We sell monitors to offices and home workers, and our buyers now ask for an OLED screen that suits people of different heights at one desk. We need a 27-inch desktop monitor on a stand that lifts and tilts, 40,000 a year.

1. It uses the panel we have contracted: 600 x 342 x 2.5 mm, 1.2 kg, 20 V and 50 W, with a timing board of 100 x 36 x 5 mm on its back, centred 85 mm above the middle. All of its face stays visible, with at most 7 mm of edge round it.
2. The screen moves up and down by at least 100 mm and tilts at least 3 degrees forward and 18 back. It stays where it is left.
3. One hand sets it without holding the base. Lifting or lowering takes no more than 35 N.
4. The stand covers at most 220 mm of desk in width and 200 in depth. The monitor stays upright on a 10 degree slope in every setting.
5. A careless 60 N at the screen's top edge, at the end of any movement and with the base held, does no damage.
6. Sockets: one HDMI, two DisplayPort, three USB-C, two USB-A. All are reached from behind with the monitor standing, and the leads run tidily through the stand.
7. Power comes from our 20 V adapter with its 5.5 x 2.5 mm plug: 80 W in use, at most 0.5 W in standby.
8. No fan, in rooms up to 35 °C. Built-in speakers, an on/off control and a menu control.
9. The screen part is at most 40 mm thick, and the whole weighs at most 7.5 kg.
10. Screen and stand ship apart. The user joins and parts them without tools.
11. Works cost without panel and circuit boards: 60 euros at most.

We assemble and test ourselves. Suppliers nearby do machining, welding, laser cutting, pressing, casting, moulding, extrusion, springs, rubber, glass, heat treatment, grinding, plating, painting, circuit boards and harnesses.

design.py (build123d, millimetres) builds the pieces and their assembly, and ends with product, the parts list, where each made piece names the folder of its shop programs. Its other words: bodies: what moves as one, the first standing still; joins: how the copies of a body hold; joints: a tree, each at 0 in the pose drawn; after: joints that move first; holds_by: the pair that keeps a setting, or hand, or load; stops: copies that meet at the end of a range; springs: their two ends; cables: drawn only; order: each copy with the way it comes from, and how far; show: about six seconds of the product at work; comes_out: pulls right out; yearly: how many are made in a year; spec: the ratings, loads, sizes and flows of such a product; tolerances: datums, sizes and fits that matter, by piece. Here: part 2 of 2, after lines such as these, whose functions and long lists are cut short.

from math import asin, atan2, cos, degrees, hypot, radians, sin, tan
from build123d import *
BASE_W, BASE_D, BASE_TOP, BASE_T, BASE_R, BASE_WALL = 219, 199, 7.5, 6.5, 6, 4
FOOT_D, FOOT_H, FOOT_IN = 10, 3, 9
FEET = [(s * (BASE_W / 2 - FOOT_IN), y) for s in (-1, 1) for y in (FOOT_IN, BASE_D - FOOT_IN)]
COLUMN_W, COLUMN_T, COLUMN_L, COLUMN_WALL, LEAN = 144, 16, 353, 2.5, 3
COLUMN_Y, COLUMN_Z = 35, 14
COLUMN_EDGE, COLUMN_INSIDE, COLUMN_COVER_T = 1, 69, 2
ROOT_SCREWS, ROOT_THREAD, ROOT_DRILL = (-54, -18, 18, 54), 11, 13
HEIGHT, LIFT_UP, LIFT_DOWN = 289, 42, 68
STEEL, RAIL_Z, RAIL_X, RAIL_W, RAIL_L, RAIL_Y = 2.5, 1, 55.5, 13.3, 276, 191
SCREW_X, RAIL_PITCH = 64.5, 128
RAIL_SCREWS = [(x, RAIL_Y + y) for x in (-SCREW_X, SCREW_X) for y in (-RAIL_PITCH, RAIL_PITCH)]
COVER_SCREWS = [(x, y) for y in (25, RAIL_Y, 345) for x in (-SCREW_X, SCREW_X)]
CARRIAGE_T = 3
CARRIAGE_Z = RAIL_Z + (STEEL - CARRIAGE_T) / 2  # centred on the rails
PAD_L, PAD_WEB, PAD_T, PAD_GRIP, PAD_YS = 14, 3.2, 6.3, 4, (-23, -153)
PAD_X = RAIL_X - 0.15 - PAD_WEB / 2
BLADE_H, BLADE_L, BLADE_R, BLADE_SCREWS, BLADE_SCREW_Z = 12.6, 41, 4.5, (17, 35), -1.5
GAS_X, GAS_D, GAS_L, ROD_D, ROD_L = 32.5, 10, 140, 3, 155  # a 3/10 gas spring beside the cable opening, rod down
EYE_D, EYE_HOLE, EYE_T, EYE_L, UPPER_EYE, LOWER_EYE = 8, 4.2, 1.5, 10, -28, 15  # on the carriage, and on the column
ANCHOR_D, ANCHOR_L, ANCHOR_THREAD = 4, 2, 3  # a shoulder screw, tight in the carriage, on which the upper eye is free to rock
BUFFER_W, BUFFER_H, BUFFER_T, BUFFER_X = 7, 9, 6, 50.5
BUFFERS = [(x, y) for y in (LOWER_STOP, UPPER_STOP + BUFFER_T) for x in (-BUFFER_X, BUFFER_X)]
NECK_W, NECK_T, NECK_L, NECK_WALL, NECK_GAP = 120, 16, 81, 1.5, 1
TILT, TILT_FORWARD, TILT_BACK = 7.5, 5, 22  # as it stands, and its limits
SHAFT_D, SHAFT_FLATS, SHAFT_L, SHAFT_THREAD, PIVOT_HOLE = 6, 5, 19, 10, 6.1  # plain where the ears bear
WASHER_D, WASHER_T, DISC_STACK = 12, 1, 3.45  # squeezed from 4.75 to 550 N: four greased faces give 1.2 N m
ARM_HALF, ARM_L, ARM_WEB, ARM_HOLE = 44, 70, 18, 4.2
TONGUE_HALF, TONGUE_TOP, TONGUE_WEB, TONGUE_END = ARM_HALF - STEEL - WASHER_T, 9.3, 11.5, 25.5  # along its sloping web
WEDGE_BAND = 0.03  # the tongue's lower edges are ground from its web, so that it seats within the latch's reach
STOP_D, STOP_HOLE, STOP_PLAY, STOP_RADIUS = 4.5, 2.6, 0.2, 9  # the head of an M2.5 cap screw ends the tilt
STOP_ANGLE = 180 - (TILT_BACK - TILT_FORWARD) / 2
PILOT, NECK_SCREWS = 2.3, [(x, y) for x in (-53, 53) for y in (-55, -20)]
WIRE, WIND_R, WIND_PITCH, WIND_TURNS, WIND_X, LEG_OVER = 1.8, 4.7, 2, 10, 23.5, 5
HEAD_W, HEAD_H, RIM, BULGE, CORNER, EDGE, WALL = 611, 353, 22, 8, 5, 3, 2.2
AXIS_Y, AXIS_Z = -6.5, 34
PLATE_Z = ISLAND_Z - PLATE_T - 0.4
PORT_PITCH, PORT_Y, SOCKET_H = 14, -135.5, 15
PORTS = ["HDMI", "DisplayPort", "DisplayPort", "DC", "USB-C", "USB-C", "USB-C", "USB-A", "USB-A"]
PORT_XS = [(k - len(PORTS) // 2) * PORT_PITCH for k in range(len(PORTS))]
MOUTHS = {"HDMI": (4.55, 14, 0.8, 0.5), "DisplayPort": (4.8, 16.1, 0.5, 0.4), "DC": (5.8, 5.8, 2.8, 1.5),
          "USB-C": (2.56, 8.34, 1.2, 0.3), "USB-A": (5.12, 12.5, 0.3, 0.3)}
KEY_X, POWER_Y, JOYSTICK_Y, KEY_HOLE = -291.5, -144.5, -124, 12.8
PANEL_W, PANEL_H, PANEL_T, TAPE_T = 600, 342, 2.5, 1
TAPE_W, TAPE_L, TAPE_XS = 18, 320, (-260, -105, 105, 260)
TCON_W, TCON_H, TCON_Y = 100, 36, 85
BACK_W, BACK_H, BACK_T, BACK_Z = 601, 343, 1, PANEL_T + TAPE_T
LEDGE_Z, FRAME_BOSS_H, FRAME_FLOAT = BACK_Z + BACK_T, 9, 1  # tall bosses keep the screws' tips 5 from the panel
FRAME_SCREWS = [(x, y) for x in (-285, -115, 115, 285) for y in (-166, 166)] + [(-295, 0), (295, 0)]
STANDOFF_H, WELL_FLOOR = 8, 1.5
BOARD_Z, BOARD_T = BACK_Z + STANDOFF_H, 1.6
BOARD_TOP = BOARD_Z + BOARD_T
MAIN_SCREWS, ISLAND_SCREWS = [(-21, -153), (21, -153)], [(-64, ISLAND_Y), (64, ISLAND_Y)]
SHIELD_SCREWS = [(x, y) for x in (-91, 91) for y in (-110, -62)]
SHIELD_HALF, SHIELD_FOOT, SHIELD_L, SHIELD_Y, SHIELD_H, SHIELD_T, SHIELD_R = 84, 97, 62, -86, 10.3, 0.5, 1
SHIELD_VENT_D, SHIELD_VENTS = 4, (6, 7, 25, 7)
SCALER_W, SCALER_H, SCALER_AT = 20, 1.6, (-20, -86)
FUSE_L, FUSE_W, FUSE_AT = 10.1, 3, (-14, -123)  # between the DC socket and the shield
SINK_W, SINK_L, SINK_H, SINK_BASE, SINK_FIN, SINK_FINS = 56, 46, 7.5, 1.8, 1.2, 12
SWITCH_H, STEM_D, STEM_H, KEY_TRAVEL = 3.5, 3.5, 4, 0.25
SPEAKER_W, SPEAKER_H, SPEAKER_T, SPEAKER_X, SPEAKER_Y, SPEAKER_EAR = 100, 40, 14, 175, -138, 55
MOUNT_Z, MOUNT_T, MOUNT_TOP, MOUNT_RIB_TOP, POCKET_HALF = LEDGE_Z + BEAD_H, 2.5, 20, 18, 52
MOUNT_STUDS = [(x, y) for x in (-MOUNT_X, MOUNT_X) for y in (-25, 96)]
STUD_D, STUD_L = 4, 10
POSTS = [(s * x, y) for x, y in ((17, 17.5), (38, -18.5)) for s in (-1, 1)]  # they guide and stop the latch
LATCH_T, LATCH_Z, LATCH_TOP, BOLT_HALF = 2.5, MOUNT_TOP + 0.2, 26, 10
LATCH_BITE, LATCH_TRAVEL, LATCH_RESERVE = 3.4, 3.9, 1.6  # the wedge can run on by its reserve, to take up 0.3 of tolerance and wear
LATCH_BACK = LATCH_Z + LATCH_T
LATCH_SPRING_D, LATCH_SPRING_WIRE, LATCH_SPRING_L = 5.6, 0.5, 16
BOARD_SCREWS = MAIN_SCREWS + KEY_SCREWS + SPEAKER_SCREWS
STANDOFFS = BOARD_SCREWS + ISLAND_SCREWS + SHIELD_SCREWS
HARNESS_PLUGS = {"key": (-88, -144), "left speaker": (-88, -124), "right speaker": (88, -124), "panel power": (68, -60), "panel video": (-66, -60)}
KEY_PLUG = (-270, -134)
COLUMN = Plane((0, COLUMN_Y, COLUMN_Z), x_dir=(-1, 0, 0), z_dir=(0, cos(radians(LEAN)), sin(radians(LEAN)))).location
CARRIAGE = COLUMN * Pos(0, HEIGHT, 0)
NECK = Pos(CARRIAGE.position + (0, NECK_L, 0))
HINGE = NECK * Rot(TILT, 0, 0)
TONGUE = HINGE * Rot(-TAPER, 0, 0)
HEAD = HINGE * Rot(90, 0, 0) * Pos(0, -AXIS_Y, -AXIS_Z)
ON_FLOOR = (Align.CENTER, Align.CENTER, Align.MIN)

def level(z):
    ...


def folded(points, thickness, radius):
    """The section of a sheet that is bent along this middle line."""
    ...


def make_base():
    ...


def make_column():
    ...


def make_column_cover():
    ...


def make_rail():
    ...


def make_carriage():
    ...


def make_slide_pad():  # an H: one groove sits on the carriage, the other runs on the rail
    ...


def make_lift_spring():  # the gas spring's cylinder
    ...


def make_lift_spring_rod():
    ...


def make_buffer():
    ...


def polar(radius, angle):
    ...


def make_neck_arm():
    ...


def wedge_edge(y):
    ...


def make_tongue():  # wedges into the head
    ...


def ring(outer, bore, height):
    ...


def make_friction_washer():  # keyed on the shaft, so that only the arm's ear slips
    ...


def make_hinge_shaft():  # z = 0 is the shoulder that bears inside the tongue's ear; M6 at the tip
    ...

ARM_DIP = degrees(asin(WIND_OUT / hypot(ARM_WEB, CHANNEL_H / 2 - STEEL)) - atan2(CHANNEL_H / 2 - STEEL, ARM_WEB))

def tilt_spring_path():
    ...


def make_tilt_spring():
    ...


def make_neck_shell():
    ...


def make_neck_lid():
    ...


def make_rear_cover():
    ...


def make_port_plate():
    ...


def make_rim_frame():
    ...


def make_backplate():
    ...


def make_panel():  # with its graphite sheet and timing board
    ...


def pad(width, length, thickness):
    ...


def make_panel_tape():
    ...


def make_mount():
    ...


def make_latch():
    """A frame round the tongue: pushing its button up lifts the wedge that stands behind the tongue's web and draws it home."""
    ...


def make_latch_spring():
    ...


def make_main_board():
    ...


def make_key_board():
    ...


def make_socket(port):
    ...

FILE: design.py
def sink_section():
    with BuildSketch() as section:
        Rectangle(SINK_W, SINK_BASE, align=(Align.CENTER, Align.MIN))
        with GridLocations((SINK_W - SINK_FIN) / (SINK_FINS - 1), 0, SINK_FINS, 1):
            Rectangle(SINK_FIN, SINK_H, align=(Align.CENTER, Align.MIN))
        fillet(section.vertices(), 0.4)
    return section.sketch


def make_heat_sink():
    with BuildPart() as sink:
        extrude(Plane.XZ * sink_section(), amount=SINK_L / 2, both=True)
    return sink.part

def make_shield():
    low, high = SHIELD_T / 2, SHIELD_H - SHIELD_T / 2
    line = [(-SHIELD_FOOT, low), (-SHIELD_HALF, low), (-SHIELD_HALF, high), (SHIELD_HALF, high), (SHIELD_HALF, low), (SHIELD_FOOT, low)]
    with BuildPart() as shield:
        extrude(Plane.XZ * folded(line, SHIELD_T, SHIELD_R), amount=SHIELD_L / 2, both=True)
        with GridLocations(*SHIELD_VENTS):
            Hole(SHIELD_VENT_D / 2)
        with Locations(*[(x, y - SHIELD_Y) for x, y in SHIELD_SCREWS]):
            Hole(1.8)
    return shield.part


def make_speaker():  # a closed box that sounds downward
    with BuildPart() as speaker:
        with BuildSketch():
            RectangleRounded(SPEAKER_W, SPEAKER_H, 4)
        extrude(amount=SPEAKER_T)
        with BuildSketch(level(BOARD_Z - LEDGE_Z)):
            SlotCenterToCenter(2 * SPEAKER_EAR, 9)
            with GridLocations(2 * SPEAKER_EAR, 0, 2, 1):
                Circle(1.7, mode=Mode.SUBTRACT)
        extrude(amount=BOARD_T)
        with BuildSketch(Plane.XZ.offset(SPEAKER_H / 2)), Locations((0, SPEAKER_T / 2)):
            SlotOverall(SPEAKER_W - 20, SPEAKER_T - 3)
        extrude(amount=-1.5, mode=Mode.SUBTRACT)
    return speaker.part


def make_switch(width):
    with BuildPart() as switch:
        Box(width, width, SWITCH_H, align=ON_FLOOR)
        with Locations((0, 0, SWITCH_H)):
            Hole(STEM_D / 2 + 0.25, 2)
    return switch.part


def make_stem():
    with BuildPart() as stem:
        with Locations((0, 0, SWITCH_H - 2 + KEY_TRAVEL)):
            Cylinder(STEM_D / 2, STEM_H + 2 - KEY_TRAVEL, align=ON_FLOOR)
    return stem.part


def cap(outline):
    """A round key cap, kept behind the cover by its flange; z = 0 is the tip of the switch's stem, on which it is pressed."""
    bore = STEM_D - 0.08
    grip = [(4, -2.5), (bore / 2, -2.5), (bore / 2, 0)]
    with BuildPart() as key:
        with BuildSketch(Plane.XZ):
            Polygon(*grip, *outline, align=None)
        revolve(axis=Axis.Z)
        fillet(key.faces().sort_by(Axis.Z)[-1].edges(), 0.7)
    return key.part


def make_power_key():
    r = KEY_HOLE / 2 - 0.6
    return cap([(0, 0), (0, 1.8), (r - 0.05, 1.8), (r, -1.2), (r + 1.4, -1.2), (r + 1.4, -2.5), (r - 0.8, -2.5), (r - 0.8, -1), (4, -1)])


def make_joystick_cap():
    r = KEY_HOLE / 2 + 0.6
    return cap([(1.4, 0), (1.3, 3.8), (0, 3.8), (0, 5.5), (4, 5.5), (4.1, -1), (r, -1.5), (r, -2.5)])


# ---------------------------------------------------------------- standard parts

def make_screw(d, length, head_d, head_h, dome=0.5):
    with BuildPart() as screw:
        Cylinder(head_d / 2, head_h, align=ON_FLOOR)
        fillet(screw.edges().sort_by(Axis.Z)[-1], head_h * dome)
        Cylinder(d / 2, length, align=(Align.CENTER, Align.CENTER, Align.MAX))
    return screw.part


def make_countersunk_screw():
    with BuildPart() as screw:
        Cone(2.5, 5.6, 3.1, align=(Align.CENTER, Align.CENTER, Align.MAX))
        Cylinder(2.5, 16, align=(Align.CENTER, Align.CENTER, Align.MAX))
    return screw.part


def make_anchor_screw():  # z = 0 is the end of its shoulder
    with BuildPart() as screw:
        with Locations((0, 0, ANCHOR_L)):
            add(make_screw(ANCHOR_D, ANCHOR_L, 6, 3, dome=0.1))
        Cylinder(ANCHOR_THREAD / 2, CARRIAGE_T, align=(Align.CENTER, Align.CENTER, Align.MAX))
    return screw.part


def make_hexagon(d, flats, height):
    with BuildPart() as nut:
        with BuildSketch():
            RegularPolygon(flats / 2, 6, major_radius=False)
        extrude(amount=height)
        Hole(d / 2)
    return nut.part


def on(frame, places, z):
    return [frame * Pos(x, y, z) for x, y in places]


def along_axis(frame, x, y=0, z=0):
    """A place on a line across the neck, with its z pointing outward."""
    return frame * Pos(x, y, z) * Rot(0, 90 if x > 0 else -90, 0)


UPSIDE_DOWN = Rot(180, 0, 0)
GAS_EYE = CARRIAGE * Pos(GAS_X, UPPER_EYE, 0)
TILT_SPRINGS = [NECK * Pos(x + WIND_PITCH * WIND_TURNS / 2, 0, 0) * Rot(ARM_DIP, -90, 0) for x in (-WIND_X, WIND_X)]
ARM_SCREWS = [along_axis(NECK, s * (ARM_HALF + CARRIAGE_T), d - NECK_L, BLADE_SCREW_Z) for s in (-1, 1) for d in BLADE_SCREWS]
STOP_SCREWS = [along_axis(HINGE, s * TONGUE_HALF, *polar(STOP_RADIUS, STOP_ANGLE)) for s in (-1, 1)]
MOUNT = HEAD * Pos(0, AXIS_Y, 0)
LATCH_SPRING = MOUNT * Pos(0, LATCH_TOP, LATCH_Z + LATCH_T / 2) * Rot(-90, 0, 0)
POWER, JOYSTICK = on(HEAD, [(KEY_X, POWER_Y), (KEY_X, JOYSTICK_Y)], BOARD_TOP)
SCALER = HEAD * Pos(*SCALER_AT, BOARD_TOP)
SOCKETS = {kind: on(HEAD, [(x, PORT_Y) for port, x in zip(PORTS, PORT_XS) if port == kind], BOARD_TOP) for kind in MOUTHS}

if __name__ == "__main__":
    def copies(piece, places):
        return [place * piece for place in places]

    def both_sides(x):
        return [along_axis(TONGUE, -x), along_axis(TONGUE, x)]

    m3x6, button_m3x8 = make_screw(3, 6, 5.6, 2.4), make_screw(3, 8, 5.7, 1.65)
    assembly = Compound(children=[
        make_base(),  # Base-1
        *copies(Cone(FOOT_D / 2 - 0.8, FOOT_D / 2, FOOT_H, align=(Align.CENTER, Align.CENTER, Align.MAX)), on(Pos(), FEET, FOOT_H)),  # Foot
        COLUMN * make_column(),  # Column-1
        *copies(make_countersunk_screw(), [Pos(x, COLUMN_Y, BASE_TOP - BASE_T) * UPSIDE_DOWN for x in ROOT_SCREWS]),  # Base screw
        *copies(make_buffer(), [p * Rot(90, 0, 0) for p in on(COLUMN, BUFFERS, COLUMN_WALL + (BUFFER_H - COLUMN_T) / 2)]),  # Buffer
        *copies(make_rail(), [COLUMN * Pos(s * SCREW_X, RAIL_Y, RAIL_Z) * Rot(0, 0, 90 - s * 90) for s in (-1, 1)]),  # Rail
        *copies(button_m3x8, on(COLUMN, RAIL_SCREWS, RAIL_Z + STEEL)),  # Rail screw
        CARRIAGE * make_carriage(),  # Carriage-1
        *copies(make_slide_pad(), [CARRIAGE * Pos(s * PAD_X, y, RAIL_Z + STEEL / 2) * Rot(0, 0, 90 - s * 90) for s in (-1, 1) for y in PAD_YS]),  # Slide pad
        GAS_EYE * Rot(0, 0, 180) * make_lift_spring(),  # Lift spring-1
        COLUMN * Pos(GAS_X, LOWER_EYE, 0) * make_lift_spring_rod(),  # Lift spring rod-1
        GAS_EYE * Pos(0, 0, CARRIAGE_Z) * UPSIDE_DOWN * make_anchor_screw(),  # Anchor screw-1
        COLUMN * make_column_cover(),  # Column cover-1
        *copies(make_screw(3, 10, 5.6, 2.4), on(COLUMN, COVER_SCREWS, RAIL_Z + STEEL + COLUMN_COVER_T)),  # Cover screw
        NECK * make_neck_arm(),  # Neck arm-1
        *copies(make_screw(4, 12, 7.6, 2.2), ARM_SCREWS),  # Arm screw
        *copies(make_hexagon(4, 7, 5), [p * Pos(0, 0, -CARRIAGE_T - STEEL) * Rot(180, 0, 30) for p in ARM_SCREWS]),  # Arm nut
        TONGUE * make_tongue(),  # Tongue-1
        *copies(make_screw(2.5, 6, STOP_D, 2.5, dome=0.1), STOP_SCREWS),  # Stop screw
        *copies(make_hexagon(2.5, 5, 2), [p * Pos(0, 0, -STEEL) * UPSIDE_DOWN for p in STOP_SCREWS]),  # Stop nut
        *copies(make_hinge_shaft(), both_sides(TONGUE_HALF - STEEL)),  # Hinge shaft
        *copies(make_tilt_spring(), TILT_SPRINGS),  # Tilt spring
        *copies(make_friction_washer(), both_sides(TONGUE_HALF) + both_sides(ARM_HALF)),  # Friction washer
        *copies(ring(WASHER_D, 6.2, DISC_STACK), both_sides(ARM_HALF + WASHER_T)),  # Disc spring
        *copies(make_hexagon(6, 10, 7), both_sides(ARM_HALF + WASHER_T + DISC_STACK)),  # Lock nut
        NECK * make_neck_shell(),  # Neck shell-1
        NECK * make_neck_lid(),  # Neck lid-1

        *copies(make_screw(2.9, 9.5, 5.5, 2.4), [p * UPSIDE_DOWN for p in on(NECK, NECK_SCREWS, 2.5 - NECK_T / 2)]),  # Neck screw
        HEAD * Pos(0, 0, BACK_Z) * make_backplate(),  # Backplate-1
        *copies(ring(4.2, 3, STANDOFF_H), on(HEAD, STANDOFFS, BACK_Z)),  # Standoff
        *copies(Cylinder(STUD_D / 2, STUD_L, align=ON_FLOOR), on(MOUNT, MOUNT_STUDS, MOUNT_Z - BACK_T)),  # Mount stud
        *copies(ring(4.2, 3, STANDOFF_H), on(HEAD, FRAME_SCREWS, BACK_Z)),  # Frame standoff
        HEAD * make_rim_frame(),  # Rim frame-1
        *copies(m3x6, on(HEAD, FRAME_SCREWS, LEDGE_Z + FRAME_BOSS_H)),  # Frame screw
        MOUNT * make_latch(),  # Latch-1
        MOUNT * make_mount(),  # Mount-1
        LATCH_SPRING * make_latch_spring(),  # Latch spring-1
        *copies(ring(9, 3.2, 0.8), on(MOUNT, POSTS, LATCH_BACK)),  # Latch washer
        *copies(button_m3x8, on(MOUNT, POSTS, LATCH_BACK + 0.8)),  # Latch screw
        *copies(make_hexagon(4, 7, 5), on(MOUNT, MOUNT_STUDS, MOUNT_Z + MOUNT_T)),  # Mount nut
        HEAD * Pos(0, 0, BOARD_Z) * make_main_board(),  # Main board-1
        *copies(make_socket("HDMI"), SOCKETS["HDMI"]),  # HDMI socket
        *copies(make_socket("DisplayPort"), SOCKETS["DisplayPort"]),  # DisplayPort socket
        *copies(make_socket("DC"), SOCKETS["DC"]),  # DC socket
        *copies(make_socket("USB-C"), SOCKETS["USB-C"]),  # USB-C socket
        *copies(make_socket("USB-A"), SOCKETS["USB-A"]),  # USB-A socket
        SCALER * pad(SCALER_W, SCALER_W, SCALER_H),  # Scaler-1
        HEAD * Pos(*FUSE_AT, BOARD_TOP) * Box(FUSE_L, FUSE_W, FUSE_W, align=ON_FLOOR),  # Fuse-1
        SCALER * Pos(0, 0, SCALER_H) * make_heat_sink(),  # Heat sink-1
        HEAD * Pos(0, SHIELD_Y, BOARD_TOP) * make_shield(),  # Shield-1
        *copies(m3x6, on(HEAD, SHIELD_SCREWS, BOARD_TOP + SHIELD_T)),  # Shield screw
        HEAD * Pos(0, 0, BOARD_Z) * make_key_board(),  # Key board-1
        POWER * make_switch(6),  # Power switch-1
        POWER * make_stem(),  # Power switch stem-1
        POWER * Pos(0, 0, SWITCH_H + STEM_H) * make_power_key(),  # Power key-1
        JOYSTICK * make_switch(10),  # Joystick switch-1
        JOYSTICK * make_stem(),  # Joystick stem-1
        JOYSTICK * Pos(0, 0, SWITCH_H + STEM_H) * make_joystick_cap(),  # Joystick cap-1
        *copies(make_speaker(), on(HEAD, [(-SPEAKER_X, SPEAKER_Y), (SPEAKER_X, SPEAKER_Y)], LEDGE_Z)),  # Speaker
        *copies(m3x6, on(HEAD, BOARD_SCREWS, BOARD_TOP)),  # Board screw
        *copies(make_panel_tape(), on(HEAD, [(x, 0) for x in TAPE_XS], PANEL_T)),  # Panel tape
        HEAD * make_panel(),  # Panel-1
        HEAD * make_rear_cover(),  # Rear cover-1
        *copies(m3x6, on(HEAD, ISLAND_SCREWS, BOARD_TOP + WELL_FLOOR)),  # Island screw
        HEAD * Pos(0, 0, PLATE_Z) * make_port_plate(),  # Port plate-1
    ])


def point(frame, x=0, y=0, z=0):
    return list((frame * Pos(x, y, z)).position)


def way(frame, x, y, z):
    return list(Vector(point(frame, x, y, z)) - frame.position)


def each(name, count, first=1):
    return [f"{name}-{k}" for k in range(first, first + count)]


def made(folder, material, finish):
    return {"folder": folder, "material": material, "finish": finish}


def put(names, direction, travel, **more):
    return {"put": names if isinstance(names, list) else [names], "from": direction, "travel": travel, **more}


def nut(names, inward):
    """A nut that comes up into the neck's channel and onto its screw."""
    return {"put": names if isinstance(names, list) else [names], "path": [[inward, 0, 0], [0, 0, -20]]}


def harness(d, colour, *stations):
    return {"d": d, "finish": f"{colour} plastic", "through": [["head", point(HEAD, *at), way(HEAD, *heading)] for at, heading in stations]}


GREY, ZINC = "#74747e paint", "zinc steel"
UP, DOWN, RIGHT, LEFT = [0, 0, 1], [0, 0, -1], [1, 0, 0], [-1, 0, 0]
REAR, FRONT, HEAD_UP = way(HEAD, 0, 0, 1), way(HEAD, 0, 0, -1), way(HEAD, 0, 1, 0)
COLUMN_UP, COLUMN_DOWN, COLUMN_FRONT, COLUMN_REAR = way(COLUMN, 0, 1, 0), way(COLUMN, 0, -1, 0), way(COLUMN, 0, 0, 1), way(COLUMN, 0, 0, -1)
SOCKET_COPIES = [name for kind, places in SOCKETS.items() for name in each(f"{kind} socket", len(places))]
CLINCHED = each("Standoff", len(STANDOFFS)) + each("Mount stud", 4) + each("Frame standoff", len(FRAME_SCREWS))
POWER_SWITCH = {"bought": "tact switch 6 x 6 x 7.5, 12 V 50 mA", "finish": "black plastic"}
JOYSTICK_SWITCH = {"bought": "five-way navigation switch 10 x 10 x 7.5, 12 V 50 mA", "finish": "black plastic"}
GAS_SPRING = {"bought": "gas spring 3/10 with flat eyes, stroke 120, 293 long, 45 N at mid-stroke, 20% progression, damped to 0.2 m/s",
              "material": "steel", "finish": "blackened steel"}
PLUG_Z = BOARD_TOP + 3

product = {
    "name": "27-inch OLED monitor on a lifting stand",
    "yearly": 40000,
    "pieces": {
        "Base": made("base", "zinc", GREY),
        "Column": made("column", "aluminium A380", GREY),
        "Column cover": made("column_cover", "ABS", GREY),
        "Rail": made("rail", "mild steel S235", ZINC),
        "Carriage": made("carriage", "steel C45", ZINC),  # soft-annealed strip C45E+A to EN 10132
        "Slide pad": made("slide_pad", "acetal (POM)", "white plastic"),
        "Buffer": made("buffer", "rubber", "black rubber"),
        "Neck arm": made("neck_arm", "structural steel S355", "blackened steel"),  # cold-forming strip S355MC to EN 10149-2
        "Tongue": made("tongue", "structural steel S355", "blackened steel"),  # cold-forming strip S355MC to EN 10149-2
        "Hinge shaft": made("hinge_shaft", "bolt steel 23MnB4", "blackened steel") | {
            "threads": [{"male": True, "d": SHAFT_D, "pitch": 1, "from": [0, 0, SHAFT_L], "to": [0, 0, SHAFT_L - SHAFT_THREAD]}]},
        "Tilt spring": made("tilt_spring", "spring steel", "blackened steel"),
        "Friction washer": made("friction_washer", "phosphor bronze", "bronze"),
        "Neck shell": made("neck_shell", "ABS", GREY),
        "Neck lid": made("neck_lid", "ABS", GREY),
        "Rear cover": made("rear_cover", "PC-ABS V0", GREY),
        "Port plate": made("port_plate", "PC", "#4e4e56 plastic"),
        "Rim frame": made("rim_frame", "PC-ABS V0", "black plastic"),
        "Backplate": made("backplate", "galvanised steel DX51D", ZINC),
        "Panel tape": made("panel_tape", "foam", "black foam"),
        "Mount": made("mount", "aluminium A380", "aluminium"),
        "Latch": made("latch", "zinc", "nickel"),
        "Latch spring": made("latch_spring", "spring steel", "steel"),
        "Main board": made("main_board", "FR4", "green"),
        "Key board": made("key_board", "FR4", "green"),
        "Heat sink": made("heat_sink", "aluminium 6063-T6", "aluminium"),
        "Shield": made("shield", "galvanised steel DX51D", ZINC),
        "Power key": made("power_key", "ABS", GREY),
        "Joystick cap": made("joystick_cap", "ABS", GREY),
        "Panel": {"bought": "QD-OLED panel 26.5 inch 3840 x 2160 with timing board, 20 V 50 W", "material": "glass", "finish": "black glass", "grams": 1200},
        "Speaker": {"bought": "speaker box 100 x 40 x 14, 8 ohm 3 W", "finish": "black plastic", "grams": 70},
        "Scaler": {"bought": "display scaler with frame memory, LQFP-144, 1.1 V and 3.3 V, 2.5 W", "finish": "black plastic", "grams": 1.5},
        "Fuse": {"bought": "surface-mount fuse 10.1 x 3 x 3, 5 A time-lag, 125 V DC", "finish": "white plastic", "grams": 0.2},
        **{f"{kind} socket": {"bought": f"{kind} socket, vertical, 15 high", "finish": "nickel", "inside": "black plastic", "grams": 2} for kind in MOUTHS},
        "Power switch": POWER_SWITCH, "Power switch stem": POWER_SWITCH,
        "Joystick switch": JOYSTICK_SWITCH, "Joystick stem": JOYSTICK_SWITCH,
        "Lift spring": GAS_SPRING | {"grams": 30}, "Lift spring rod": GAS_SPRING | {"grams": 10},
        "Disc spring": {"bought": "disc spring pack, five 12 x 6.2 x 0.6 in series, 550 N", "material": "spring steel", "finish": "blackened steel"},
        "Foot": {"bought": "FOOT 10x3"},
        "Base screw": {"bought": "ISO10642 M5x16"},
        **{f"{name} screw": {"bought": "ISO7380 M3x8"} for name in ("Rail", "Latch")},
        "Anchor screw": {"bought": "socket shoulder screw 4 x 2, thread M3 x 3", "material": "steel", "finish": "blackened steel",  # with thread locker
                         "threads": [{"male": True, "d": ANCHOR_THREAD, "pitch": 0.5, "from": [0, 0, 0], "to": [0, 0, -CARRIAGE_T]}]},
        "Cover screw": {"bought": "ISO7045 M3x10"},
        "Neck screw": {"bought": "TAPPING 2.9x9.5"},
        "Latch washer": {"bought": "wide washer ISO 7093, 3.2 x 9 x 0.8", "material": "steel", "finish": ZINC},
        "Arm screw": {"bought": "ISO7380 M4x12"},
        "Arm nut": {"bought": "ISO10511 M4"},
        "Stop screw": {"bought": "ISO4762 M2.5x6"},
        "Stop nut": {"bought": "ISO4032 M2.5"},  # with thread locker
        "Lock nut": {"bought": "ISO7040 M6"},
        "Standoff": {"bought": "STANDOFF M3x8"},
        "Mount stud": {"bought": "STUD M4x10"},
        "Frame standoff": {"bought": "STANDOFF M3x8"},
        "Frame screw": {"bought": "ISO7045 M3x6"},
        "Mount nut": {"bought": "ISO10511 M4"},
        "Island screw": {"bought": "ISO7045 M3x6"},
        "Board screw": {"bought": "ISO7045 M3x6"},
        "Shield screw": {"bought": "ISO7045 M3x6"},
    },
    "bodies": {
        "stand": ["Base-1", "Column-1"],
        "carriage": ["Carriage-1", "Lift spring-1", "Anchor screw-1", "Neck arm-1", "Neck shell-1", "Neck lid-1",
                     *each("Slide pad", 4), *each("Arm screw", 4), *each("Arm nut", 4), *each("Neck screw", 4)],
        "tongue": ["Tongue-1", *each("Hinge shaft", 2), *each("Friction washer", 4), *each("Disc spring", 2), *each("Lock nut", 2),
                   *each("Stop screw", 2), *each("Stop nut", 2)],
        "head": ["Backplate-1", "Rim frame-1", "Mount-1", "Main board-1", "Scaler-1", "Fuse-1", "Heat sink-1", "Shield-1", "Key board-1",
                 "Power switch-1", "Joystick switch-1", "Panel-1", "Rear cover-1", "Port plate-1", *SOCKET_COPIES, *CLINCHED,
                 *each("Frame screw", len(FRAME_SCREWS)), *each("Mount nut", 4), *each("Shield screw", 4), *each("Island screw", 2),
                 *each("Latch washer", 4), *each("Latch screw", 4), *each("Board screw", len(BOARD_SCREWS)), *each("Speaker", 2), *each("Panel tape", 4)],
        "latch": ["Latch-1"],
        "power key": ["Power switch stem-1", "Power key-1"],
        "joystick": ["Joystick stem-1", "Joystick cap-1"],
    },
    "joins": [
        *([name, "Base-1", "glue"] for name in each("Foot", 4)),
        *([name, "Column-1", "glue"] for name in each("Buffer", 4)),
        *([name, "Backplate-1", "press"] for name in CLINCHED),  # clinched: the sheet flows into their groove
        *([name, other, "glue"] for name in each("Panel tape", 4) for other in ("Backplate-1", "Panel-1")),
        *([name, "Main board-1", "solder"] for name in SOCKET_COPIES + ["Scaler-1", "Fuse-1"]),
        *([name, "Key board-1", "solder"] for name in ("Power switch-1", "Joystick switch-1")),
        ["Heat sink-1", "Scaler-1", "glue"],
        ["Power key-1", "Power switch stem-1", "press"], ["Joystick cap-1", "Joystick stem-1", "press"],
        ["Rear cover-1", "Rim frame-1", "snap"], ["Port plate-1", "Rear cover-1", "glue"],
    ],
    "joints": [
        # The gas spring bears the weight, and brakes the bare carriage; the friction of its seal and of the pads keeps the height
        {"name": "lift", "type": "slide", "on": "stand", "moves": "carriage", "at": point(CARRIAGE), "axis": COLUMN_UP, "range": [-LIFT_DOWN, LIFT_UP],
         "holds_by": ["Lift spring-1", "Lift spring rod-1"]},
        {"name": "tilt", "type": "hinge", "on": "carriage", "moves": "tongue", "at": point(NECK), "axis": RIGHT,
         "range": [-TILT_FORWARD - TILT, TILT_BACK - TILT], "holds_by": ["Friction washer-1", "Neck arm-1"]},
        {"name": "unplug", "type": "slide", "on": "tongue", "moves": "head", "at": point(MOUNT, z=MOUNT_TOP), "axis": FRONT, "range": [0, 30],
         "comes_out": True, "after": {"release": LATCH_TRAVEL}, "holds_by": ["Latch-1", "Tongue-1"]},
        {"name": "release", "type": "slide", "on": "head", "moves": "latch", "at": point(MOUNT, z=LATCH_Z), "axis": HEAD_UP, "range": [0, LATCH_TRAVEL]},
        {"name": "power", "type": "slide", "on": "head", "moves": "power key", "at": point(POWER), "axis": FRONT, "range": [0, KEY_TRAVEL],
         "holds_by": ["Power switch stem-1", "Power switch-1"]},
        {"name": "menu", "type": "ball", "on": "head", "moves": "joystick", "at": point(JOYSTICK, z=SWITCH_H - 1), "axis": REAR,
         "range": [-5, 5], "holds_by": ["Joystick stem-1", "Joystick switch-1"]},  # it doesn't turn, and it also clicks inward
    ],
    "stops": [
        {"joint": "lift", "at": -LIFT_DOWN, "between": ["Carriage-1", "Buffer-1"]},
        {"joint": "lift", "at": LIFT_UP, "between": ["Carriage-1", "Buffer-3"]},
        {"joint": "tilt", "at": -TILT_FORWARD - TILT, "between": ["Stop screw-1", "Neck arm-1"]},
        {"joint": "tilt", "at": TILT_BACK - TILT, "between": ["Stop screw-1", "Neck arm-1"]},
        {"joint": "release", "at": LATCH_TRAVEL, "between": ["Latch-1", "Mount-1"]},
        {"joint": "release", "at": 0, "between": ["Latch-1", "Tongue-1"]},
    ],
    "springs": [
        *({"copy": name, "from": ["carriage", point(place, *tilt_spring_path() @ 0)], "to": ["tongue", point(place, *tilt_spring_path() @ 1)]}
          for name, place in zip(each("Tilt spring", 2), TILT_SPRINGS)),
        {"copy": "Latch spring-1", "from": ["latch", point(LATCH_SPRING)], "to": ["head", point(LATCH_SPRING, z=LATCH_SPRING_L)]},
    ],
    "cables": [  # the key and panel harnesses have several cores each
        harness(2.5, "black", ((*KEY_PLUG, PLUG_Z), (1, 1, 0)), ((-240, -112, 14), (1, 0, 0)), ((-125, -112, 14), (1, 0, 0)),
                ((-106, -135, PLUG_Z), (0, -1, 0)), ((*HARNESS_PLUGS["key"], PLUG_Z), (1, 0, 0))),
        *(harness(1.2, colour, ((s * (SPEAKER_X - SPEAKER_W / 2), HARNESS_PLUGS[plug][1] + dy, PLUG_Z), (-s, 0, 0)),
                  ((HARNESS_PLUGS[plug][0], HARNESS_PLUGS[plug][1] + dy, PLUG_Z), (-s, 0, 0)))
          for s, plug in ((-1, "left speaker"), (1, "right speaker")) for dy, colour in ((1, "red"), (-1, "black"))),
        *(harness(3, colour, ((s * 35, TCON_Y - TCON_H / 2, PANEL_T + 4), (0, -1, 1)), ((s * 40, 50, 21), (s, -1, 0)),
                  ((s * 66, 10, 21), (0, -1, 0)), ((s * 66, -35, 21), (0, -1, 0)), ((*HARNESS_PLUGS[plug], PLUG_Z), (0, -1, 0)))
          for s, plug, colour in ((1, "panel power", "red"), (-1, "panel video", "white"))),
    ],
    "spec": {
        "size": [HEAD_W, BASE_D, None], "grams": 6900, "volts": 20, "watts": 80,
        "work": [{"drive": "lift", "by": "hand", "out": "lift", "travel": 110}, {"drive": "tilt", "by": "hand", "out": "tilt", "travel": 27}],
        "loads": [{"joint": "tilt", "newton_metres": 11}, {"joint": "lift", "newtons": 60}],  # a hand at the top edge, against the stops
    },
    "tolerances": {"Tongue": {"datums": [[0, TONGUE_WEB + 7, TONGUE_TOP], [0, TONGUE_WEB, TONGUE_TOP - STEEL / 2]], "features": [
        {"at": [s * (TONGUE_HALF - STEEL / 2), TONGUE_WEB + 7, wedge_edge(TONGUE_WEB + 7)], "place": WEDGE_BAND} for s in (-1, 1)]}},
    "order": [
        put("Backplate-1", REAR, 10),
        put(CLINCHED, FRONT, 25),
        put("Rim frame-1", REAR, 25),
        put(each("Frame screw", len(FRAME_SCREWS)), REAR, 20),
        put("Mount-1", REAR, 35),
        put(each("Mount nut", 4), REAR, 20),
        {"group": "latch", "steps": [put("Latch-1", REAR, 10), put("Latch spring-1", HEAD_UP, 25)]},
        put("@latch", REAR, 20),
        put(each("Latch washer", 4), REAR, 15),
        put(each("Latch screw", 4), REAR, 20),
        {"group": "main board", "steps": [put("Main board-1", REAR, 10), put(SOCKET_COPIES + ["Scaler-1", "Fuse-1"], REAR, 20), put("Heat sink-1", REAR, 20)]},
        put("@main board", REAR, 30),
        {"group": "key board", "steps": [put("Key board-1", REAR, 10), put(["Power switch-1", "Power switch stem-1"], REAR, 15),
                                         put(["Joystick switch-1", "Joystick stem-1"], REAR, 15), put(["Power key-1", "Joystick cap-1"], REAR, 15)]},
        put("@key board", REAR, 30),
        put(each("Speaker", 2), REAR, 30),
        put(each("Board screw", len(BOARD_SCREWS)), REAR, 30),
        put(each("Panel tape", 4), FRONT, 15),
        put("Panel-1", FRONT, 15),
        put("Shield-1", REAR, 30),
        put(each("Shield screw", 4), REAR, 30),
        put("Rear cover-1", REAR, 40),
        put(each("Island screw", 2), REAR, 30),
        put("Port plate-1", REAR, 15),
        {"group": "hinge", "steps": [
            put("Tongue-1", UP, 10),
            put("Friction washer-1", LEFT, 15), put("Friction washer-2", RIGHT, 15),  # grease keeps them in place
            put("Neck arm-1", UP, 20),
            put("Stop screw-1", LEFT, 15), put("Stop screw-2", RIGHT, 15),
            nut("Stop nut-1", 3.8), nut("Stop nut-2", -3.8),
            *(step for k, s in ((1, -1), (2, 1)) for step in (
                {"group": f"shaft {k}", "steps": [put(f"Hinge shaft-{k}", UP, 10), put(f"Tilt spring-{k}", [s, 0, 0], 50)]},
                {"put": [f"@shaft {k}"], "path": [[-s * (SHAFT_L + 0.5), 0, 0], [0, 0, -20]]},
                *(put(name, [s, 0, 0], 15) for name in (f"Friction washer-{k + 2}", f"Disc spring-{k}", f"Lock nut-{k}"))))]},
        {"group": "slide", "steps": [
            put("Carriage-1", UP, 10), put(each("Slide pad", 2), RIGHT, 15), put(each("Slide pad", 2, 3), LEFT, 15),
            put(["Lift spring-1", "Lift spring rod-1"], COLUMN_REAR, 15), put("Anchor screw-1", COLUMN_REAR, 15),
            put("Rail-1", RIGHT, 15), put("Rail-2", LEFT, 15)]},
        {"group": "stand", "steps": [
            put("Column-1", UP, 10),
            put(each("Buffer", 4), COLUMN_FRONT, 20),
            put("@slide", COLUMN_FRONT, 25),
            put(each("Rail screw", 4), COLUMN_FRONT, 20),
            put("Column cover-1", COLUMN_FRONT, 50),
            put(each("Cover screw", 6), COLUMN_FRONT, 20),
            put("@hinge", [0, 1, 0], 40),
            put(each("Arm screw", 2), LEFT, 15), put(each("Arm screw", 2, 3), RIGHT, 15),
            nut(each("Arm nut", 2), 8), nut(each("Arm nut", 2, 3), -8),
            put("Neck shell-1", UP, 20), put("Neck lid-1", COLUMN_DOWN, 20), put(each("Neck screw", 4), DOWN, 20),
            put("Base-1", DOWN, 20), put(each("Base screw", 4), DOWN, 20), put(each("Foot", 4), DOWN, 10)]},
        put("@stand", REAR, 40, aside={"Latch-1": way(HEAD, 0, LATCH_TRAVEL, 0)}),
    ],
    "show": [
        {"move": {"power": KEY_TRAVEL}, "seconds": 0.2},
        {"move": {"power": 0}, "light": True, "seconds": 0.3},
        {"move": {"lift": LIFT_UP}, "seconds": 1},
        {"move": {"lift": -LIFT_DOWN}, "seconds": 1.5},
        {"move": {"lift": 0, "tilt": TILT_BACK - TILT}, "seconds": 1.2},
        {"move": {"tilt": -TILT_FORWARD - TILT}, "seconds": 1.2},
        {"move": {"tilt": 0}, "seconds": 0.6},
    ],
}
